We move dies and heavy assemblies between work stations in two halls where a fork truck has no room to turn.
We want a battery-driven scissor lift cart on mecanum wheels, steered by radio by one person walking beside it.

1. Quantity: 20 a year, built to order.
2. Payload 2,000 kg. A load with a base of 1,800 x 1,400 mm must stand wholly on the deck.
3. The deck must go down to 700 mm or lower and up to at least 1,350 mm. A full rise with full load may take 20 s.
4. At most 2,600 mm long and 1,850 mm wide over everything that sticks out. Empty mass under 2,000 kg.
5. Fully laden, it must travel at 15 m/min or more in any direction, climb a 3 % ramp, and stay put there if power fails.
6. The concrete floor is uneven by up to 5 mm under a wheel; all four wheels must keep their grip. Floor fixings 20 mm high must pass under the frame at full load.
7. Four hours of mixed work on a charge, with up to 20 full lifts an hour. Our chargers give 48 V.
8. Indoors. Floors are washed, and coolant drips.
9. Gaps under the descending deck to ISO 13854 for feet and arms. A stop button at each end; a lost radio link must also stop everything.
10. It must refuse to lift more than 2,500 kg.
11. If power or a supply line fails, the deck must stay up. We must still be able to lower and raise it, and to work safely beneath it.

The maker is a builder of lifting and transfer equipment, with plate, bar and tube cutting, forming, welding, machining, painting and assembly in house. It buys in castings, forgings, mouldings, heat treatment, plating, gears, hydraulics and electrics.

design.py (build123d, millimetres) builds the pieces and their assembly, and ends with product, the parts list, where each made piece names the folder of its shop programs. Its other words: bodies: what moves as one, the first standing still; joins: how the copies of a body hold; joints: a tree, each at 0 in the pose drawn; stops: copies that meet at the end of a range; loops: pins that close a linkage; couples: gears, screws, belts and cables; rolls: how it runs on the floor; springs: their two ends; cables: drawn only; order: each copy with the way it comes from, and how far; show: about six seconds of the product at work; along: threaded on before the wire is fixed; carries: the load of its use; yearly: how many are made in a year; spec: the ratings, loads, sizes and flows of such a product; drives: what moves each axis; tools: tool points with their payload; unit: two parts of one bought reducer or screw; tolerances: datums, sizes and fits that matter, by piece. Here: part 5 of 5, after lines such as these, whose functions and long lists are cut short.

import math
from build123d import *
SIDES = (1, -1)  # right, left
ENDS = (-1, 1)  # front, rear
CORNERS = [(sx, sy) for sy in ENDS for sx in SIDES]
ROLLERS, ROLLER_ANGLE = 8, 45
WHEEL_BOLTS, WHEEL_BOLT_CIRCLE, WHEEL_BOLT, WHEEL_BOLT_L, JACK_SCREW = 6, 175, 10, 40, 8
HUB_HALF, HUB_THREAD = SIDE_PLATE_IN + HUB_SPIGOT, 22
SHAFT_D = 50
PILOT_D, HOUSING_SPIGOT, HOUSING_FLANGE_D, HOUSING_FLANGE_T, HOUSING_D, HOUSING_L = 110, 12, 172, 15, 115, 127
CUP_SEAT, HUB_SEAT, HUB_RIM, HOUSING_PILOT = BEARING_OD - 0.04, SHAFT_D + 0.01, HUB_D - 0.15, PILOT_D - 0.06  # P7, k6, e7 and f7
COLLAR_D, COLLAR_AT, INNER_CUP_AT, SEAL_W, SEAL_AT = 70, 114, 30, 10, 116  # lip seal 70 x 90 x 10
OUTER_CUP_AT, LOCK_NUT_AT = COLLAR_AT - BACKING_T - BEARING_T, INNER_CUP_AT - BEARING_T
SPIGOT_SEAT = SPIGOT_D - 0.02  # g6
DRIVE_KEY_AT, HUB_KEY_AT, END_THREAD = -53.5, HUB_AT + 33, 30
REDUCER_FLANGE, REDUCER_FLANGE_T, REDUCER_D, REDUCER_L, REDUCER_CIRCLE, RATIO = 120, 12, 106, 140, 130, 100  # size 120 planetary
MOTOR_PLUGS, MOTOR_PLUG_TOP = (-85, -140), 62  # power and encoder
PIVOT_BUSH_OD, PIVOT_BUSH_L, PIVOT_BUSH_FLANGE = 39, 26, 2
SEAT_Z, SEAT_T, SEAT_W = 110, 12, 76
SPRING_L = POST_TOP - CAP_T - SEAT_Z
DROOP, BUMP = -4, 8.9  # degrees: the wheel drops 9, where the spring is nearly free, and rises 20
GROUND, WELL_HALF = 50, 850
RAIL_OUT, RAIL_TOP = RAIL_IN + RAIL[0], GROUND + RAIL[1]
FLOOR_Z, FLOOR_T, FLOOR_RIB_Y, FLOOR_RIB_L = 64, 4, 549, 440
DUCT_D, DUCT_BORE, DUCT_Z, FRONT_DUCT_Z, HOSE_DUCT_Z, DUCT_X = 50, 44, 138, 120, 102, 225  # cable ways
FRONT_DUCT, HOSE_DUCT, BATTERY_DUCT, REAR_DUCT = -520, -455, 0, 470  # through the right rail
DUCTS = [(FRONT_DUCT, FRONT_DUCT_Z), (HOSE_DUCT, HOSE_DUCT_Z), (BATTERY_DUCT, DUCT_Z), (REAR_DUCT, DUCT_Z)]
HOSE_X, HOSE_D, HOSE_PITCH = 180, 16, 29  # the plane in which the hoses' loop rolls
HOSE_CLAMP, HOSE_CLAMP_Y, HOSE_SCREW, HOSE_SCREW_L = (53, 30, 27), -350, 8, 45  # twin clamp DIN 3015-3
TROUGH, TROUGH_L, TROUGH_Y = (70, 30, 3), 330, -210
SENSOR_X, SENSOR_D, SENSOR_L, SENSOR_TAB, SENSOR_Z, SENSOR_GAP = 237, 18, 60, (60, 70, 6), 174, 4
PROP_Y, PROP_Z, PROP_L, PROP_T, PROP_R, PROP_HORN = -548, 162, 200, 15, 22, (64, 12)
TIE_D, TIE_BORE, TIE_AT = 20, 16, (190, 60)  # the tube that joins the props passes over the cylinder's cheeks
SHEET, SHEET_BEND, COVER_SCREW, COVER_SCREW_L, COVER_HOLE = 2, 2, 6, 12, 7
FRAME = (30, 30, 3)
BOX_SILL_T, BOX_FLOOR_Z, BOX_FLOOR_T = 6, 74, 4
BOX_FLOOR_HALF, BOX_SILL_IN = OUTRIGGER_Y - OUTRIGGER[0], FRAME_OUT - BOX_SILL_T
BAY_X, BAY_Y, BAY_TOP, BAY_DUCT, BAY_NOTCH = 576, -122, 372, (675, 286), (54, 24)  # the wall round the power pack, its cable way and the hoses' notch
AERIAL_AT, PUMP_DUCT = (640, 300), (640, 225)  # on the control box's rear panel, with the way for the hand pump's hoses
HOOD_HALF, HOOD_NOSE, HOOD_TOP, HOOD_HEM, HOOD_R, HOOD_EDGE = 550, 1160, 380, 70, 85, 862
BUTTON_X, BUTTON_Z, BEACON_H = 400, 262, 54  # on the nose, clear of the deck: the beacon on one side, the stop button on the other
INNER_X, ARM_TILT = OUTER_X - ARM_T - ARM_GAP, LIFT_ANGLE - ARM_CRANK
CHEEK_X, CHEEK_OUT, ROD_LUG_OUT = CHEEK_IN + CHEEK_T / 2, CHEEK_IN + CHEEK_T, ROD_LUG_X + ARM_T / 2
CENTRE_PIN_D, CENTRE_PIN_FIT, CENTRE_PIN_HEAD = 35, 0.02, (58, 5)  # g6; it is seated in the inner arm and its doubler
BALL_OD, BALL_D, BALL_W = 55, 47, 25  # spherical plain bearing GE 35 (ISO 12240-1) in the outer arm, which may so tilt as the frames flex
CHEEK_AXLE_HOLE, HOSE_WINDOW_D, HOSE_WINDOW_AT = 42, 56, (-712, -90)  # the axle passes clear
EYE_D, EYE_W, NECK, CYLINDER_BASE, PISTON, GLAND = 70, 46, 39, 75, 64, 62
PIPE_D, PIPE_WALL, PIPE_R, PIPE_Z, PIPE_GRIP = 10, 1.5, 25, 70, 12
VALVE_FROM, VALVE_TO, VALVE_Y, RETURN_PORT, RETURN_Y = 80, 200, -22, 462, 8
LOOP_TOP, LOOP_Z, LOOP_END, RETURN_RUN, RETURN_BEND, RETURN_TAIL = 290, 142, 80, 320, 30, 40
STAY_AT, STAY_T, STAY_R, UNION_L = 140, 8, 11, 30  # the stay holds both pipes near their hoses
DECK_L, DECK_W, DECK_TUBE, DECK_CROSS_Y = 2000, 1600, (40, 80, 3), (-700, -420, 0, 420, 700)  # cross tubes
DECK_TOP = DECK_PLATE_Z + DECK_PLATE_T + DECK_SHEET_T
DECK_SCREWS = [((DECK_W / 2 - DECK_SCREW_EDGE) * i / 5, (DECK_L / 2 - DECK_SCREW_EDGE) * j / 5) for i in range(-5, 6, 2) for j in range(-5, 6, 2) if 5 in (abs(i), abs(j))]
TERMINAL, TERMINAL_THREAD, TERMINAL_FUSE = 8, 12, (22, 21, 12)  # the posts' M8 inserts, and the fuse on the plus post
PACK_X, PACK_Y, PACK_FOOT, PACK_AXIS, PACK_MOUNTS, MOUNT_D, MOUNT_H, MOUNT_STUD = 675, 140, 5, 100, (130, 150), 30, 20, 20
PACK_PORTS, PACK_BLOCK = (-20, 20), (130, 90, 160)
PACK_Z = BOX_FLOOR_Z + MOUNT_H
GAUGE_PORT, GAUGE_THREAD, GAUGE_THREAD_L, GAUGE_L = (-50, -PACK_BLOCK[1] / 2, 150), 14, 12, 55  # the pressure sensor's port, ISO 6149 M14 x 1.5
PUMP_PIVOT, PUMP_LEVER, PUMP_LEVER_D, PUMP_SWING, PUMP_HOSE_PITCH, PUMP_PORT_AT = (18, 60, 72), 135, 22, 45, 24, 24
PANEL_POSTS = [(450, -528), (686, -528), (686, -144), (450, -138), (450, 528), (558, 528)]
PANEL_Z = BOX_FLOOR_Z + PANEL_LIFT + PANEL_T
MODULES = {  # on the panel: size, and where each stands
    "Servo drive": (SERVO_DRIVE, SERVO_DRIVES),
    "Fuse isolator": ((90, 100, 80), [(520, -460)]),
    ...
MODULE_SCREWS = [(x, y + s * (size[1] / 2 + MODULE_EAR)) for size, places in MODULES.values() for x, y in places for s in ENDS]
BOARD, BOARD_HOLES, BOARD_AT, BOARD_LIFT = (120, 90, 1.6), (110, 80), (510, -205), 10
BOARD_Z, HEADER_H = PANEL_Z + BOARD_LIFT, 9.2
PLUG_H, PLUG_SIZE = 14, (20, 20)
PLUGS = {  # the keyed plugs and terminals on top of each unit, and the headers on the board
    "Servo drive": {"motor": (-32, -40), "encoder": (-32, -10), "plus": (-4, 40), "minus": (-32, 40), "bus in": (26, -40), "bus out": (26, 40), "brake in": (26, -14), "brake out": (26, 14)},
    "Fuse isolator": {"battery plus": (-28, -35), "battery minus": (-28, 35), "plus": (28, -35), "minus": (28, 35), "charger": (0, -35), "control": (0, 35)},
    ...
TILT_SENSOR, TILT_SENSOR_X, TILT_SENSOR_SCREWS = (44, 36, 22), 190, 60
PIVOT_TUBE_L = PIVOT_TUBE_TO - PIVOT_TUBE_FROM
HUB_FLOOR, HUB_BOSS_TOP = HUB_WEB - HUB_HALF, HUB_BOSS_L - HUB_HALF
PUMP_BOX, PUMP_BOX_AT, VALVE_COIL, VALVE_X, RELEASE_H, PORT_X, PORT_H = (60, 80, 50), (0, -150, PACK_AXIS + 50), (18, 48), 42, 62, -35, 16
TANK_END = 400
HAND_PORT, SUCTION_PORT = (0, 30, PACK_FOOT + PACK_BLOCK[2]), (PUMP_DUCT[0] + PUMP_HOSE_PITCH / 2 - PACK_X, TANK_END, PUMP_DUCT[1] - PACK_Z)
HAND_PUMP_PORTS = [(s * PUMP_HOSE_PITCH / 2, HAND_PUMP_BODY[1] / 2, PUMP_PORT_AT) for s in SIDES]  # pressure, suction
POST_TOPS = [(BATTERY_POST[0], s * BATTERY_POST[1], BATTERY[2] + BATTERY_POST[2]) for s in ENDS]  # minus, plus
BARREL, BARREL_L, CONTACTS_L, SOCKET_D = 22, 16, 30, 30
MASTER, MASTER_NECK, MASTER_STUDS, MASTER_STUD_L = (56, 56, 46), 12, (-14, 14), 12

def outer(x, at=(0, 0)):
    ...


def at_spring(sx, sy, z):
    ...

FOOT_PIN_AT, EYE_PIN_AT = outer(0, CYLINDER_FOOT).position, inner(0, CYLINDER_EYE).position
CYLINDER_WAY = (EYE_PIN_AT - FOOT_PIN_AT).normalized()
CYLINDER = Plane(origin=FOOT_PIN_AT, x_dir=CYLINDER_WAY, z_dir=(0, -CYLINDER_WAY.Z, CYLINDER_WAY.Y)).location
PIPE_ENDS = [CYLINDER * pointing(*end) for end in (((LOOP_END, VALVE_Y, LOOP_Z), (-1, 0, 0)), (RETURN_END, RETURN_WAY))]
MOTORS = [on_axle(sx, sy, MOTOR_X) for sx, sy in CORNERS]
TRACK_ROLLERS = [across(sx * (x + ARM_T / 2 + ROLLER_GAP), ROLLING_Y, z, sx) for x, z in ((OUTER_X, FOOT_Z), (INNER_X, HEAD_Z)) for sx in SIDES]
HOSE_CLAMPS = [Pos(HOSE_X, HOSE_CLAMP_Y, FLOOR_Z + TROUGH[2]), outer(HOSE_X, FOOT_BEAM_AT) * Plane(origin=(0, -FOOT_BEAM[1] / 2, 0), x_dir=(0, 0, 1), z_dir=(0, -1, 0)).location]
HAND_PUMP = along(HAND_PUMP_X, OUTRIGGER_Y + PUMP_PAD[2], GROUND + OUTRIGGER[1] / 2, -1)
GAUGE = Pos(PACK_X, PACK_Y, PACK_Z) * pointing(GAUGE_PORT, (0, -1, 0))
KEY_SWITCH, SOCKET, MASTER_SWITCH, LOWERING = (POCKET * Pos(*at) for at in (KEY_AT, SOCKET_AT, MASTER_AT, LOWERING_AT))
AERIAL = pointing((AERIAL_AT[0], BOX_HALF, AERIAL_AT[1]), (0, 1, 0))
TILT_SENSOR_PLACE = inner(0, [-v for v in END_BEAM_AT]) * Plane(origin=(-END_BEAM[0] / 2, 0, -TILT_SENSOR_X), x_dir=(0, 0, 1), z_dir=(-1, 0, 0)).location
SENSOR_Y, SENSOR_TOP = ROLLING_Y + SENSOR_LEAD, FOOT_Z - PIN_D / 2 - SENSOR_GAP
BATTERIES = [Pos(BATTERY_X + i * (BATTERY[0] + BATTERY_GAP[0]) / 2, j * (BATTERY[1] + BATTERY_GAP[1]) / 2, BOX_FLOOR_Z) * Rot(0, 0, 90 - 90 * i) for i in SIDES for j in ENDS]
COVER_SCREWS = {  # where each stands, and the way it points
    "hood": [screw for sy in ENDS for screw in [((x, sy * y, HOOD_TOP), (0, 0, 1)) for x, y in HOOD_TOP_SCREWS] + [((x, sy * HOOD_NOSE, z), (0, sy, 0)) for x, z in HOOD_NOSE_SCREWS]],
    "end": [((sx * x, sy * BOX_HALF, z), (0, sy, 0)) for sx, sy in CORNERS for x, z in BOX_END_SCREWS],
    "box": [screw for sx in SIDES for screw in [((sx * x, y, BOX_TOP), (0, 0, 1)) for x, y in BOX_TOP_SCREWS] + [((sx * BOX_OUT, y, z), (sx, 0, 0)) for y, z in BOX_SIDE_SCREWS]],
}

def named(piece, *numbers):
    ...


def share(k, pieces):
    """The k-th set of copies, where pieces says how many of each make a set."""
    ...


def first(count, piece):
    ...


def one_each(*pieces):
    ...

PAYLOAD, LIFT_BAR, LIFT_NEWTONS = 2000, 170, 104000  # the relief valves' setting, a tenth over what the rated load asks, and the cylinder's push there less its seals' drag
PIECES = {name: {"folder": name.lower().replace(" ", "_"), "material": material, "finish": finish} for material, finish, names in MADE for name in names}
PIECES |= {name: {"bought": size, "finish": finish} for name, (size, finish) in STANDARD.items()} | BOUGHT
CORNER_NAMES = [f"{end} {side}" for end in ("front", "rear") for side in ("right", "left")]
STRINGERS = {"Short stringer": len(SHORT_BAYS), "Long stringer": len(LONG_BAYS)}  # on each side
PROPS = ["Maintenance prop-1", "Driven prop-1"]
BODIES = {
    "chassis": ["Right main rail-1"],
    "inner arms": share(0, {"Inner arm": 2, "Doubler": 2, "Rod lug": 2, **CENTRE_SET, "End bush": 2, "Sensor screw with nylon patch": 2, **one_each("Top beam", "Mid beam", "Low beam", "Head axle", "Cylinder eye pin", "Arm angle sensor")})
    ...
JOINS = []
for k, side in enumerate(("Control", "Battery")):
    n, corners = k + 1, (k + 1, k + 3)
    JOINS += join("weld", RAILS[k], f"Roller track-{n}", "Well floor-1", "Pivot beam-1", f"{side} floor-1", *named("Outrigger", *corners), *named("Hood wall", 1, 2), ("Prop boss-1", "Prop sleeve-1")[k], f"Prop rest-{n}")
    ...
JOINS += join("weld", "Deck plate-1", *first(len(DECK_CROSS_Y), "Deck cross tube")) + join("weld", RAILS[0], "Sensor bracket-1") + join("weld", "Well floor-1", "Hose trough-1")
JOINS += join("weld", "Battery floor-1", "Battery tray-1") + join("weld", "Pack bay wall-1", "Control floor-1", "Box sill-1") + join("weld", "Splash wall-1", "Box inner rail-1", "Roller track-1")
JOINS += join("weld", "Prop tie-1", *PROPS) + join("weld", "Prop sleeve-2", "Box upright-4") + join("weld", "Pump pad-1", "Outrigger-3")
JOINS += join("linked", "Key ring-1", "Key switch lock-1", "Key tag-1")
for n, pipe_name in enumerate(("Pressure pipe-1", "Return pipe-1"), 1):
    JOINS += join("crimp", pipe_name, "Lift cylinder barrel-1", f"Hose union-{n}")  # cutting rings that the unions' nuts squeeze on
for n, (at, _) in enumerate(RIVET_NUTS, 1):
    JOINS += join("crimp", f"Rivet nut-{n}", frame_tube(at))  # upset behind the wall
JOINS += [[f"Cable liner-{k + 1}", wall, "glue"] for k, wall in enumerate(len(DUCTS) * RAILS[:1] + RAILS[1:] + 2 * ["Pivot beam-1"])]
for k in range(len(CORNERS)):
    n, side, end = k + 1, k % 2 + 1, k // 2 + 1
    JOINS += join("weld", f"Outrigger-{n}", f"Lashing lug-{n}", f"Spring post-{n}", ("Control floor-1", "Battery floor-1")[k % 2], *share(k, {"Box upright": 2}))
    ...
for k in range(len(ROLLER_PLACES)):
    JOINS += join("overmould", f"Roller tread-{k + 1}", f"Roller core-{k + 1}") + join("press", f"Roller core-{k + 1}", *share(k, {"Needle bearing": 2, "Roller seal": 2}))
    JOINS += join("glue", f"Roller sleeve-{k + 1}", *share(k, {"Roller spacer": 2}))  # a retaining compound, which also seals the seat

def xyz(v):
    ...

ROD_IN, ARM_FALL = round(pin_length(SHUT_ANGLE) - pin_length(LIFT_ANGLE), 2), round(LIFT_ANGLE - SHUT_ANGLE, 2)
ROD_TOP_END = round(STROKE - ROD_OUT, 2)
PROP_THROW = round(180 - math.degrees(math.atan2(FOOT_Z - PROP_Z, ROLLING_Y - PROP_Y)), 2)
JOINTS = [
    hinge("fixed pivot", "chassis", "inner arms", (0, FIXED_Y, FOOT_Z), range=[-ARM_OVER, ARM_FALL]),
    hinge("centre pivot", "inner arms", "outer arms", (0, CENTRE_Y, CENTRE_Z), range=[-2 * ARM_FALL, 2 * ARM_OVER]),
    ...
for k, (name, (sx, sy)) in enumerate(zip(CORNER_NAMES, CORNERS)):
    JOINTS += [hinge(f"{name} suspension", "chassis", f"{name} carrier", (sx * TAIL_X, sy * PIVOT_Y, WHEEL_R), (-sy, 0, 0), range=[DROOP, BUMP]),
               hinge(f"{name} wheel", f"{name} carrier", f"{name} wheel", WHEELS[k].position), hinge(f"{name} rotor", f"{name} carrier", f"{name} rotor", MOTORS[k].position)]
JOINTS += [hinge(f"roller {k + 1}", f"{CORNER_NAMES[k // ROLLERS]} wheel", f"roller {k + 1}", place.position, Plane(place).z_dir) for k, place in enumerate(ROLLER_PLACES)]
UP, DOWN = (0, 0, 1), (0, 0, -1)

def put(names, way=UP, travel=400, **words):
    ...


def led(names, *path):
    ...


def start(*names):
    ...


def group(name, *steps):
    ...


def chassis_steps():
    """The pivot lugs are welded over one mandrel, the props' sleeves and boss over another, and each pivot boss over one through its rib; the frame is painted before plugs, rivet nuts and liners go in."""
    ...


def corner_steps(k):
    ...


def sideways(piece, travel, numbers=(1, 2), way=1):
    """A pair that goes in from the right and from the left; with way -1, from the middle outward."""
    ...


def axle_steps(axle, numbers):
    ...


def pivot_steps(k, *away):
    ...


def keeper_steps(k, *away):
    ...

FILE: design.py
def lift_steps():
    """Each frame is welded over mandrels through its seats; the centre pins' seats are then reamed in line."""
    right, left, slant = (1, 0, 0), (-1, 0, 0), Vector(0, -1, 0).rotate(Axis.X, -ARM_TILT)
    cross_tubes, under_beam = first(len(DECK_CROSS_Y), "Deck cross tube"), Plane(HOSE_CLAMPS[1]).z_dir
    return [
        *[group(f"track roller {n}", start(f"Track roller-{n}"), put(f"Track roller bush-{n}", right, 50)) for n in range(1, 5)],
        group("inner frame", start("Top beam-1", "Mid beam-1"), put(first(2, "Rod lug"), slant, 40), *sideways("Doubler", 30), put("Inner arm-1", right, 30), put("Low beam-1", left, 60), put("Inner arm-2", left, 30),
              *sideways("End bush", 40), put("Arm angle sensor-1", Plane(TILT_SENSOR_PLACE).z_dir, 30), put(first(2, "Sensor screw with nylon patch"), Plane(TILT_SENSOR_PLACE).z_dir, 30)),
        put("@inner frame", UP, 200), *pivot_steps(0, (0, 30, 0), (0, 0, 300)),
        group("cylinder", start("Lift cylinder barrel-1", "Lift cylinder rod-1"), put("Pressure pipe-1", CYLINDER_WAY, 90), put("Return pipe-1", -CYLINDER_WAY, 330),
              *[put(f"Hose union-{n}", Plane(end).z_dir, 20) for n, end in enumerate(PIPE_ENDS, 1)]),
        group("outer frame", start("Knee beam-1"), put(first(2, "Cylinder cheek"), Plane(outer(0)).y_dir, 120), *sideways("Foot beam", 30), put("Outer arm-1", right, 30), put("Head beam-1", left, 30), put("Outer arm-2", left, 30),
              *[put(share(k, one_each("Centre bearing outer ring", "Centre bearing inner ring")), (s, 0, 0), 40) for k, s in enumerate(SIDES)],
              *sideways("End bush", 40, (3, 4)), *axle_steps("Foot axle-1", (1, 2)), put("Hose clamp-2", under_beam, 30), put("Hose clamp screw-2", under_beam, 50)),
        led("@outer frame", (0, 80, 0), (0, 0, 95), slant * 1100), put(first(2, "Centre shim"), (0, -1, 0), 260), *sideways("Centre pin", 80),
        *sideways("Centre washer", 20, way=-1), *sideways("Centre bolt with thread lock", 50, way=-1),
        put("@cylinder", (0, -0.7, 0.7), 500), put("Cylinder eye pin-1", right, 110), led("Cylinder foot pin-1", (216, 0, 0), (0, 300, 0), (0, 0, 180), (700, 0, 0)),
        *keeper_steps(4, (0, 300, 0), (0, 0, 220), (-700, 0, 0)), *keeper_steps(5), put(named("Grease nipple", 5, 7), right, 20), put("Grease nipple-6", left, 20), *axle_steps("Head axle-1", (3, 4)),
        group("deck", start(*cross_tubes), *sideways("Deck side tube", 40), *[put(f"Deck end tube-{k + 1}", (0, sy, 0), 60) for k, sy in enumerate(ENDS)],
              put(share(0, STRINGERS) + share(1, STRINGERS), UP, 90), put("Deck plate-1", UP, 20), put(first(2, "Deck rail"), DOWN, 20), put(first(2, "Deck rail web") + share(1, {"Pivot lug": 4}), DOWN, 20), put(first(4, "Rail end") + first(2, "Rest block") + named("Track lip", 3, 4), DOWN, 100),
              put("Deck sheet-1", UP, 20), put(first(len(DECK_SCREWS), "Deck screw"), UP, 20)),
    ]


def box_steps():
    right, left, modules = (1, 0, 0), (-1, 0, 0), first(4, "Servo drive") + [f"{name}-1" for name in list(MODULES)[1:]]
    return [
        put(named("Battery", 1, 2)), put(named("Battery", 3, 4)), put(first(3, "Clamp rod"), UP, 320), put(first(3, "Floor nut"), DOWN, 30), put("Battery clamp-1", UP, 100), put(named("Nut M8", 1, 2, 3), UP, 30),
        put("Terminal fuse-1", UP, 20),
        put(share(0, dict.fromkeys(("Rubber mount lower plate", "Rubber mount body", "Rubber mount upper plate"), 4)), UP, 40), put(named("Floor nut", 4, 5, 6, 7), DOWN, 30),
        put(first(len(PANEL_POSTS), "Panel standoff"), UP, 30), put(first(len(PANEL_POSTS), "Panel screw"), DOWN, 30),
        group("panel", start("Control panel-1"), put(modules + first(4, "Board standoff"), UP, 30), put(first(len(MODULE_SCREWS), "Module screw with nylon patch"), UP, 30), put("Controller board-1", UP, 30),
              put(first(4, "Board screw"), UP, 20)),
        put("@panel", UP, 400), put(share(1, {"Panel screw": len(PANEL_POSTS)}), UP, 30), put("Hydraulic power pack-1", UP, 400), put(named("Nut M8", 4, 5, 6, 7), UP, 30),
        led("Pressure sensor-1", (0, -20, 0), (0, 0, 200)),
        put(["Key switch body-1", "Key switch lock-1"], right, 100), put(["Lowering knob sleeve-1", "Lowering knob-1"], right, 110), put("Charging socket-1", right, 110),
        put(["Key switch nut-1", "Lowering knob nut-1", "Charging socket nut-1"], left, 35), put("Key switch contacts-1", left, 20),
        put("Master switch body-1", left, 20), put("Master switch nut-1", right, 80), put("Master switch knob-1", right, 80),
    ]


def cover_steps():
    right, left = (1, 0, 0), (-1, 0, 0)
    steps = [put(first(3, "Box end panel") + ["Aerial panel-1"], UP, 300), put("Aerial-1", (0, 1, 0), 30), led("Aerial nut-1", (0, -40, 0), (0, 0, 200)), put("Bay grommet-2", (0, 1, 0), 20),
             put("Control cover-1", right, 500), led("Battery cover-1", (0, 0, 250), (-450, 0, 0)), put("Key tag-1", right, 60), {"put": ["Key ring-1"], "in_place": "threaded"}]
    for n, sy in enumerate(ENDS, 1):
        steps += [group(f"hood cover {n}", start(f"Hood cover-{n}"), put([f"Emergency stop body-{n}", f"Emergency stop head-{n}"], (0, sy, 0), 30), put([f"Beacon base-{n}", f"Beacon lens-{n}"], (0, sy, 0), 50),
                        put([f"Emergency stop nut-{n}", f"Beacon nut-{n}"], (0, -sy, 0), 40), put(f"Emergency stop contacts-{n}", (0, -sy, 0), 20)), put(f"@hood cover {n}", UP, 350)]
    faces = {}
    for n, (cover, (x, y, _), way) in enumerate((cover, *screw) for cover, screws in COVER_SCREWS.items() for screw in screws):
        away = (0, math.copysign(400, y), 0) if cover == "hood" else (math.copysign(500, x), 0, 0)
        faces.setdefault((way, away), []).append(f"Cover screw-{n + 1}")
    return steps + [led(screws, Vector(way) * 15, (0, 0, 260), away) for (way, away), screws in faces.items()]


ORDER = chassis_steps() + [step for k in range(len(CORNERS)) for step in corner_steps(k)] + box_steps() + lift_steps() + [led("@deck", (0, 530, 0), (0, 0, 200)), *pivot_steps(1)] + cover_steps()


BEND_RADIUS, HOOD_DROP_Y = 3.6, 900  # diameters; where cables come down behind a hood's wall
BAY_CORNER = (BAY_X - 36, BAY_Y - 20)  # where cables go round the wall of the power pack's bay


def cable(d, *corners, start=(), bend=BEND_RADIUS):
    """It bends round corners on the chassis, after a start (body, point, direction) on what moves."""
    points, marks = [Vector(c) for c in corners], [(body, Vector(at), Vector(way).normalized()) for body, at, way in start]
    ways = [(b - a).normalized() for a, b in zip(points, points[1:])]
    marks.append(("chassis", points[0], ways[0]))
    for corner, before, after in zip(points[1:], ways, ways[1:]):
        reach = bend * d * math.tan(math.radians(before.get_angle(after)) / 2)
        marks += [("chassis", corner - before * reach, before), ("chassis", corner + after * reach, after)]
    marks.append(("chassis", points[-1], ways[-1]))
    apart = [mark for mark, onward in zip(marks, marks[1:]) if (mark[1] - onward[1]).length > 1] + marks[-1:]
    return {"d": d, "finish": "black rubber", "through": [[body, [round(c, 1) for c in at], [round(c, 3) for c in way]] for body, at, way in apart]}


def plug(unit_name, name, k=0):
    x, y = PLUGS[unit_name][name]
    if unit_name == "Controller board":
        return BOARD_AT[0] + x, BOARD_AT[1] + y, BOARD_Z + BOARD[2] + HEADER_H
    size, places = MODULES[unit_name]
    return places[k][0] + x, places[k][1] + y, PANEL_Z + size[2] + PLUG_H


def down_to(terminal, height):
    """Heights in the control box count from its panel."""
    return (*terminal[:2], PANEL_Z + height), terminal


def link(d, a, b, height, *by):
    return cable(d, *reversed(down_to(a, height)), *[(*corner, PANEL_Z + height) for corner in by], *down_to(b, height))


def into_box(x, duct, lane, height, terminal, rise_x=428):
    """From x in the well through a lane of the right rail's duct, up in the control box and down on the terminal."""
    y, z, by = duct + lane[0], dict(DUCTS)[duct] + lane[1], [BAY_CORNER] if duct == REAR_DUCT and terminal[0] > BAY_X else []
    return (x, y, z), (rise_x, y, z), *[(*corner, PANEL_Z + height) for corner in [(rise_x, y), *by]], *down_to(terminal, height)


def to_box(k, d, wall_lane, lane, floor_lane, height, terminal):
    """From corner k's hood through its wall, along the well and, from the left side, across its floor."""
    sx, sy = CORNERS[k]
    x, z, floor, duct = sx * (DUCT_X + wall_lane[0]), DUCT_Z + wall_lane[1], FLOOR_Z + d / 2 + 0.5, (FRONT_DUCT, REAR_DUCT)[k // 2]
    lane, run = (sy * lane[0], lane[1]), [(x, sy * HOOD_DROP_Y, z)]
    if sy < 0:
        run += [(x, -WELL_HALF + 2 * d + 6, z), (x, PROP_Y - TIE_AT[0] - 45, floor)]  # down under the props' tie
    if sx > 0:
        rise = [(x, PROP_Y - 130, floor), (x, PROP_Y - 70, FRONT_DUCT_Z + lane[1])] if sy < 0 else []
        return *run, *rise, *into_box(x, duct, lane, height, terminal)
    if sy < 0:
        side, cross = -FLOOR_RIB_L / 2 - 34 + floor_lane, FRAME[0] - FLOOR_RIB_Y - 7 + floor_lane
        return *run, (x, -730, floor), (side, -650, floor), (side, cross, floor), (130, cross, floor), *into_box(235, duct, lane, height, terminal)
    cross, side = 660 - floor_lane, 200 - floor_lane
    return *run, (x, cross, z), (-170, cross, z), (-80, cross, floor), (30, cross, floor), (110, cross, z), (side, cross, z), *into_box(side, duct, lane, height, terminal)


def out_of_bay(lane, before=35, after=35):
    """Through a lane of the grommet in the wall round the power pack."""
    return [(BAY_DUCT[0] + lane[0], BAY_Y + y, BAY_DUCT[1] + lane[1]) for y in (before, -after)]


def from_hand_pump(k):
    """Up from its port to the grommet in the control box's rear panel."""
    port = (HAND_PUMP * Pos(HAND_PUMP_PORTS[k]) * Pos(0, PORT_H)).position
    return port, (port.X, port.Y, PUMP_DUCT[1])


MAIN_D, FEED_D, MOTOR_D, ENCODER_D, CONTROL_D, SIGNAL_D, PUMP_HOSE_D = 11, 6, 10, 7, 6, 5, 10
CONTROLLER, ISOLATOR, CONTACTOR, FUSES, RELAY, DRIVE = "Controller board", "Fuse isolator", "Main contactor", "Drive fuse block", "Safety relay", "Servo drive"
PRECHARGE, RADIO = "Precharge relay", "Radio receiver"
CABLES = []
for k, (sx, sy) in enumerate(CORNERS):
    far = sx < 0
    for name, d, at, wall_lane, lanes, floor_lane, height in (("motor", MOTOR_D, MOTOR_PLUGS[0], (2, -10), ((15, -3), (3, -12)), 0, 119), ("encoder", ENCODER_D, MOTOR_PLUGS[1], (-11, -4), ((9, 8), (-8, -8)), 11, 107)):
        route = to_box(k, d, wall_lane, lanes[far], floor_lane, height + 22 * far, plug(DRIVE, name, k))
        CABLES.append(cable(d, (*route[0][:2], 215), *route, start=[(f"{CORNER_NAMES[k]} carrier", (MOTORS[k] * Pos(0, MOTOR_PLUG_TOP, at)).position, UP)]))
    if sx == sy:
        d, deep, terminal = SIGNAL_D, 2 * BARREL_L, plug(CONTROLLER, ("front beacon", "rear beacon")[k // 2])
    else:
        d, deep, terminal = CONTROL_D, BARREL_L + CONTACTS_L, plug(RELAY, ("front stop", "rear stop")[k // 2])
    lead = [(sx * BUTTON_X, sy * (HOOD_NOSE - y), z) for y, z in ((deep, BUTTON_Z), (75, BUTTON_Z), (75, 335))]  # from the nose up and over the rib
    route = to_box(k, d, (-6, 8), ((0, 15), (-5, 4))[far], 20, 155 + 8 * far, terminal)
    CABLES.append(cable(d, *lead, (route[0][0], *lead[-1][1:]), (*route[0][:2], lead[-1][2]), *route))
    CABLES += [link(FEED_D, plug(FUSES, k), plug(DRIVE, "plus", k), 190 + 7 * k, BAY_CORNER), link(FEED_D, plug(ISOLATOR, "minus"), plug(DRIVE, "minus", k), 141 + 7 * k),
               link(SIGNAL_D, plug(DRIVE, "bus out", k - 1) if k else plug(CONTROLLER, "drives"), plug(DRIVE, "bus in", k), 83),
               link(SIGNAL_D, plug(DRIVE, "brake out", k - 1) if k else plug(RELAY, "brakes"), plug(DRIVE, "brake in", k), 95 if k else 129)]

POSTS = [[(place * Pos(top) * Pos(0, 0, 4)).position for top in POST_TOPS] for place in BATTERIES]  # lugs, their bolts and boots are left off
MASTER_OUT, MASTER_IN = ((MASTER_SWITCH * Pos(x, 0, -SHEET - MASTER[2] - MASTER_STUD_L)).position for x in MASTER_STUDS)
CABLES += [cable(MAIN_D, POSTS[a][i], POSTS[b][j]) for a, i, b, j in ((0, 0, 2, 1), (2, 0, 3, 1), (3, 0, 1, 1))]
for s, post, ends in ((-1, POSTS[0][1] + (TERMINAL_FUSE[0] / 2, 0, 2), (tuple(MASTER_IN - (70, 0, 0)), MASTER_IN)), (1, POSTS[1][0], (plug(ISOLATOR, "battery minus"),))):
    y, drop, floor = BATTERY_DUCT + 7 * s, -RAIL_OUT - 30, FLOOR_Z + MAIN_D / 2 + 0.5
    CABLES.append(cable(MAIN_D, post, (drop, post.Y, post.Z), (drop, y, DUCT_Z), (-240, y, DUCT_Z), (-130, y, floor), (130, y, floor), *into_box(240, BATTERY_DUCT, (7 * s, 0), 215 - 7 * s, ends[0]), *ends[1:]))

# The hoses, in spiral guards, leave through the right cheek. From the clamp under the foot beam to the one in the trough 700 mm hang as an upright loop that rolls
# along the trough, over 60 in radius with the deck down. Its rear end is drawn as fixed
for s, end in zip(SIDES, PIPE_ENDS):
    x, low, cross, side = HOSE_X + s * HOSE_PITCH / 2, FLOOR_Z + TROUGH[2] + HOSE_CLAMP[2] / 2, HOSE_DUCT + 9 * s, BOX_SILL_IN - 30 - 10 * s
    duct, floor, port = HOSE_DUCT_Z - 9, BOX_FLOOR_Z + HOSE_D / 2 + 0.5, (PACK_X + PORT_X, PACK_Y + PACK_PORTS[s < 0], PACK_Z + PACK_FOOT + PACK_BLOCK[2] + PORT_H)
    window, held = Plane(outer(CHEEK_X, HOSE_WINDOW_AT) * Pos(-10 * s, 6 * s)), [Plane(HOSE_CLAMPS[1] * Pos(s * HOSE_PITCH / 2, j * HOSE_CLAMP[1] / 2, HOSE_CLAMP[2] / 2)) for j in SIDES]
    CABLES.append(cable(HOSE_D, (x, TROUGH_Y + 20, low), (x, HOSE_CLAMP_Y - 22, low), (x, cross, duct), (RAIL_OUT + 30, cross, duct), (RAIL_OUT + 120, cross, floor), (side, cross, floor), (side, BAY_Y + 80, floor),
                        (side, BAY_Y + 80, PANEL_Z + 227), *down_to(port, 227),
                        start=[("cylinder barrel", (end * Pos(0, 0, UNION_L - PIPE_GRIP)).position, Plane(end).z_dir), ("outer arms", window.origin, window.z_dir - 0.4 * window.y_dir),
                               *[("outer arms", face.origin, -face.y_dir) for face in held], ("chassis", (x, TROUGH_Y + 140, 200), DOWN)]))

PUMP = Vector(PACK_X, PACK_Y, PACK_Z) + Vector(PUMP_BOX_AT) + Vector(0, -PUMP_BOX[1] / 2, PUMP_BOX[2] - 8)
VALVE = Vector(PACK_X + VALVE_X, PACK_Y, PACK_Z + PACK_FOOT + PACK_BLOCK[2])
COIL, RELEASE, OVER_PACK = VALVE + (0, -VALVE_COIL[0], VALVE_COIL[1] - 6), VALVE + (0, 0, RELEASE_H), BAY_DUCT[1] - PANEL_Z
KEY_BACK, SOCKET_BACK, LOWERING_BACK, AERIAL_BACK = ((place * Pos(0, 0, -deep)).position for place, deep in ((KEY_SWITCH, BARREL_L + CONTACTS_L), (SOCKET, 2 * BARREL_L), (LOWERING, 2 * BARREL_L), (AERIAL, BARREL_L)))
HAND_INLET, SUCTION = (Vector(PACK_X, PACK_Y, PACK_Z) + port + way for port, way in ((HAND_PORT, (0, 0, PORT_H)), (SUCTION_PORT, (0, PORT_H, 0))))
GAUGE_BACK = (GAUGE * Pos(0, 0, GAUGE_L)).position
ANGLE_SENSOR = Plane(TILT_SENSOR_PLACE * Pos(0, -TILT_SENSOR[1] / 2, TILT_SENSOR[2] / 2))
CABLES += [
    cable(MAIN_D, MASTER_OUT, MASTER_OUT - (40, 0, 0), *down_to(plug(ISOLATOR, "battery plus"), 170)),
    link(MAIN_D, plug(ISOLATOR, "plus"), plug(CONTACTOR, "in"), 147), link(MAIN_D, plug(CONTACTOR, "out"), plug(FUSES, "in"), 147),
    *[link(SIGNAL_D, plug(PRECHARGE, name), plug(CONTACTOR, name), 126) for name in ("in", "out", "coil")],
    link(CONTROL_D, plug(ISOLATOR, "minus"), plug("Converter", "minus"), 119),
    *[cable(MAIN_D, PUMP + (x, 0, 0), out_of_bay((x, 0))[1], *down_to(terminal, OVER_PACK)) for x, terminal in ((7, plug(CONTACTOR, "out")), (-7, plug(ISOLATOR, "minus")))],
    cable(SIGNAL_D, PUMP + (-8, 0, -13), out_of_bay((-8, -13))[1], *down_to(plug(CONTROLLER, "pump"), OVER_PACK - 13)),
    cable(SIGNAL_D, COIL, COIL - (0, 175, 0), *out_of_bay((8, -13), 22, 50), *down_to(plug(CONTROLLER, "valve"), OVER_PACK - 20)),
    cable(SIGNAL_D, RELEASE, RELEASE + (0, 0, 42), RELEASE + (0, -150, 42), *out_of_bay((8, 14), 35, 50), LOWERING_BACK - (85, 0, 0), LOWERING_BACK, bend=8),  # the lowering knob's pull cable
    cable(SIGNAL_D, AERIAL_BACK, AERIAL_BACK - (0, 40, 0), (BAY_X + 24, PACK_Y + 200, AERIAL_BACK.Z), (BAY_X + 24, BAY_Y + 90, AERIAL_BACK.Z), *out_of_bay((-8, 14)), *down_to(plug(RADIO, "aerial"), OVER_PACK + 14)),
    *[cable(CONTROL_D, KEY_BACK + (0, y, 0), KEY_BACK + (-15, y, 0), *down_to(terminal, height)) for y, terminal, height in ((-7, plug(ISOLATOR, "control"), 160), (7, plug("Converter", "plus"), 113))],
    cable(9, SOCKET_BACK, SOCKET_BACK - (60, 0, 0), *down_to(plug(ISOLATOR, "charger"), 160)),
    link(CONTROL_D, plug("Converter", "board"), plug(CONTROLLER, "supply"), 79), link(CONTROL_D, plug("Converter", "relay"), plug(RELAY, "supply"), 133),
    link(SIGNAL_D, plug(RELAY, "coil"), plug(PRECHARGE, "relay"), 129), link(SIGNAL_D, plug(RELAY, "mirror"), plug(CONTACTOR, "mirror"), 128), link(SIGNAL_D, plug(RELAY, "board"), plug(CONTROLLER, "relay"), 135),
    link(SIGNAL_D, plug(RADIO, "bus"), plug(CONTROLLER, "radio"), 73), link(CONTROL_D, plug(RADIO, "stop"), plug(RELAY, "radio"), 133),
    cable(SIGNAL_D, GAUGE_BACK, GAUGE_BACK - (0, 70, 0), *out_of_bay((-17, 0)), *down_to(plug(CONTROLLER, "pressure"), OVER_PACK)),
    cable(PUMP_HOSE_D, *from_hand_pump(0), *[(PUMP_DUCT[0] - PUMP_HOSE_PITCH / 2, PACK_Y + TANK_END + 12, z) for z in (PUMP_DUCT[1], PANEL_Z + 222)], *down_to(tuple(HAND_INLET), 222)),
    cable(PUMP_HOSE_D, *from_hand_pump(1), SUCTION),
    cable(SIGNAL_D, (SENSOR_X, SENSOR_Y, SENSOR_TOP - SENSOR_L), (SENSOR_X, SENSOR_Y, DUCT_Z), *into_box(SENSOR_X, BATTERY_DUCT, (0, 13), 97, plug(CONTROLLER, "limit"), 410)),
    cable(SIGNAL_D, (TILT_SENSOR_X - 30, 600, 165), *into_box(TILT_SENSOR_X - 30, REAR_DUCT, (-14, 4), 175, plug(CONTROLLER, "angle")), start=[("inner arms", ANGLE_SENSOR.origin, -ANGLE_SENSOR.y_dir)]),
]

WHEEL_JOINTS = [f"{name} wheel" for name in CORNER_NAMES]
PIPE_BAR = 185  # behind the check valve, when a load is set down on the raised deck
product = {
    "name": "Mecanum wheel scissor lift cart",
    "yearly": 20,
    "pieces": PIECES,
    "bodies": BODIES,
    "joins": JOINS,
    "joints": JOINTS,
    "loops": [{"between": ["cylinder rod", "inner arms"], "at": xyz(EYE_PIN_AT), "axis": [1, 0, 0]},
              {"type": "slot", "between": ["chassis", "foot roller right"], "at": xyz(TRACK_ROLLERS[0].position), "axis": [1, 0, 0], "along": [0, 1, 0]},
              {"type": "slot", "between": ["deck", "head roller right"], "at": xyz(TRACK_ROLLERS[2].position), "axis": [1, 0, 0], "along": [0, 1, 0]}],
    # The bump stops are polyurethane and give further under a blow
    "stops": [{"joint": "lift", "at": ROD_IN, "between": ["Rest block-1", "Rest post-1"]}, {"joint": "lift", "at": ROD_TOP_END, "between": ["Lift cylinder rod-1", "Lift cylinder barrel-1"]},
              *[{"joint": f"{name} suspension", "at": at, "between": share(k, one_each(*pair))} for k, name in enumerate(CORNER_NAMES)
                for at, pair in ((DROOP, ("Spring seat", "Droop washer")), (BUMP, ("Seat ring", "Bump stop")))],
              *[{"joint": "props", "at": at, "between": [name, other]} for n, name in enumerate(PROPS, 1) for at, other in ((0, f"Prop rest-{n}"), (PROP_THROW, "Foot axle-1"))],
              *[{"joint": "hand pump", "at": at, "between": ["Hand pump lever-1", "Hand pump body-1"]} for at in (0, PUMP_SWING)]],
    "couples": [{"follows": f"{name} rotor", "drive": f"{name} wheel", "ratio": RATIO, "between": [f"Reducer input-{k + 1}", f"Reducer output-{k + 1}"], "unit": True} for k, name in enumerate(CORNER_NAMES)],
    "springs": [{"copy": f"Suspension spring-{k + 1}", "from": ["chassis", xyz(at_spring(*c, SEAT_Z + SPRING_L).position)], "to": [f"{name} carrier", xyz(at_spring(*c, SEAT_Z).position)]}
                for k, (name, c) in enumerate(zip(CORNER_NAMES, CORNERS))],
    # The wheels also drive it sideways and turn it on the spot
    "rolls": {"along": [0, -1, 0], "wheels": [[joint, *share(k, {"Roller tread": ROLLERS})] for k, joint in enumerate(WHEEL_JOINTS)]},
    "drives": [*[{"joint": joint, "by": share(k, one_each("Servo motor stator", "Servo motor rotor")), "rated": 200, "peak": 450, "speed": 120, "brake": True} for k, joint in enumerate(WHEEL_JOINTS)],
               {"joint": "lift", "by": ["Lift cylinder barrel-1", "Lift cylinder rod-1"], "rated": LIFT_NEWTONS, "peak": LIFT_NEWTONS, "speed": 17, "brake": True}],
    "tools": [{"on": "Deck sheet-1", "at": [0, 0, round(DECK_TOP, 1)], "payload_kg": PAYLOAD}],
    "carries": [{"on": ["Deck sheet-1"], "newtons": round(9.81 * PAYLOAD)}],
    # Rails, sources and loads
    # 48 V: four 12 V 150 Ah blocks in series, a 175 A fuse on the plus post, 35 mm2 through the 250 A master switch in the pocket to the 160 A fuse isolator.
    #   The charging socket joins there, by a 32 A fuse and 2 x 6 mm2.
    # 48 V switched: the 200 A main contactor feeds the pump motor (65 A, 35 mm2) and, through a 32 A fuse each, four servo drives (20 A, limited to 45 A peak, 6 mm2).
    #   The precharge relay first charges the drives through 22 ohm (2.3 A), and lets the contactor in at 90% of the battery's voltage.
    #   Each drive reaches its motor and 24 V brake by one cable (4 x 4 + 2 x 0.75 mm2), and its encoder by a screened one.
    # 24 V 10 A: 10 A control fuse, key switch, converter; it feeds the safety relay and the controller board (3 A).
    #   Both stop buttons and the receiver's stop contacts (the remote's stop, or a lost link) lie in both channels of the relay. It drops the main contactor (0.5 A),
    #   the drives' safe torque off inputs and the brakes' supply (4 x 0.5 A, one cable from drive to drive), and the board's pump and valve supply.
    #   It closes again only on the remote's start button, and only if the contactor's mirror contact shows it open.
    #   The pump and valve supply also passes the receiver's enabling contact, which is closed only while up or down is held.
    #   Board outputs: pump contactor 0.6 A, lowering valve 0.8 A, two beacons 0.13 A. Inputs: upper limit switch, arm angle sensor, pressure sensor. CAN: radio receiver, drives 1 to 4.
    #   The board weighs the load from pressure and arm angle. Over 110% of the rating it stops the pump and the wheels and flashes the beacons; the deck can still be lowered.
    #   Lowering halts 200 above the posts, and goes on only at a fresh press, after the beacons have flashed for 3 s.
    # 3.3 V 0.2 A: made on the board. Oil: two DN8 hoses SAE 100R17 (210 bar, bend radius 55) from the power pack to the cylinder's pipes; without power, the knob in the pocket lowers the deck,
    #   and the hand pump raises it, through two DN5 hoses SAE 100R7 (210 bar), so that the props can be set and batteries or power pack changed.
    "cables": CABLES,
    "order": ORDER,
    "show": [{"move": {"lift": ROD_IN}, "seconds": 2}, {"move": {"roll": 900}, "seconds": 2}, {"move": {"lift": 0}, "seconds": 2}, {"light": True, "seconds": 0.5}],
    # The grams are a first estimate; the pieces add up to about 1,670 kg
    "spec": {"grams": 1500000, "size": [2 * (HOOD_NOSE + BEACON_H), DECK_W, 1500], "volts": 48, "watts": 5500, "run_hours": 4, "loads": [{"in": "Pressure pipe-1", "bar": PIPE_BAR}],
             "flows": [{"of": "hydraulic oil", "bar": PIPE_BAR, "bore": 6, "in": xyz((CYLINDER * Pos(LOOP_END + PIPE_GRIP - UNION_L + 3, VALVE_Y, LOOP_Z)).position), "out": xyz((CYLINDER * Pos(CYLINDER_BASE + 20, 0, 0)).position)}]},

    "tolerances": {
        "Wheel shaft": {"general": "ISO 2768-mK", "features": [{"at": [-SHAFT_D / 2, 0, OUTER_CUP_AT + 10], "size": [0, 0.018], "ra": 0.8}, {"at": [-HUB_SEAT / 2, 0, HUB_KEY_AT], "size": "js6"},
                                                               {"at": [-SPIGOT_SEAT / 2, 0, DRIVE_KEY_AT], "size": "js7"}, {"at": [-COLLAR_D / 2, 0, SEAL_AT + SEAL_W / 2], "size": "h11", "ra": 0.8}]},
        "Bearing housing": {"general": "ISO 2768-mK", "features": [*[{"at": [0, 0, z], "size": "JS7", "ra": 1.6} for z in (INNER_CUP_AT - 10, OUTER_CUP_AT + 10)],
                                                                   {"at": [-HOUSING_PILOT / 2, 0, -HOUSING_SPIGOT / 2], "size": "js7"}]},
        "Carrier plate": {"general": "ISO 2768-mK", "features": [{"at": [0, 0, 0], "size": "H7"}]},
        "Wheel hub": {"general": "ISO 2768-mK", "datums": [[0, WHEEL_BOLT_CIRCLE / 2, -HUB_HALF]],
                      "features": [{"at": [0, 0, HUB_FLOOR], "size": "H7"}, {"at": [-HUB_RIM / 2, 0, 0], "size": "js8"}, {"at": [0, WHEEL_BOLT_CIRCLE / 2, HUB_HALF], "place": 0.05}]},
        "Centre pin": {"general": "ISO 2768-mK", "features": [{"at": [(CENTRE_PIN_FIT - CENTRE_PIN_D) / 2, 0, BALL_W], "size": "js6", "ra": 0.8}]},
        **{name: {"general": "ISO 2768-mK", "features": [{"at": [0, 0, 0], "size": "H7"}]} for name in ("Inner arm", "Doubler")},
        "Outer arm": {"general": "ISO 2768-mK", "features": [{"at": [0, 0, 0], "size": "JS7"}]},
        "Pivot tube": {"general": "ISO 2768-mK", "features": [{"at": [0, 0, s * (PIVOT_TUBE_L - PIVOT_BUSH_L) / 2], "size": "H7"} for s in SIDES]},
    },
}
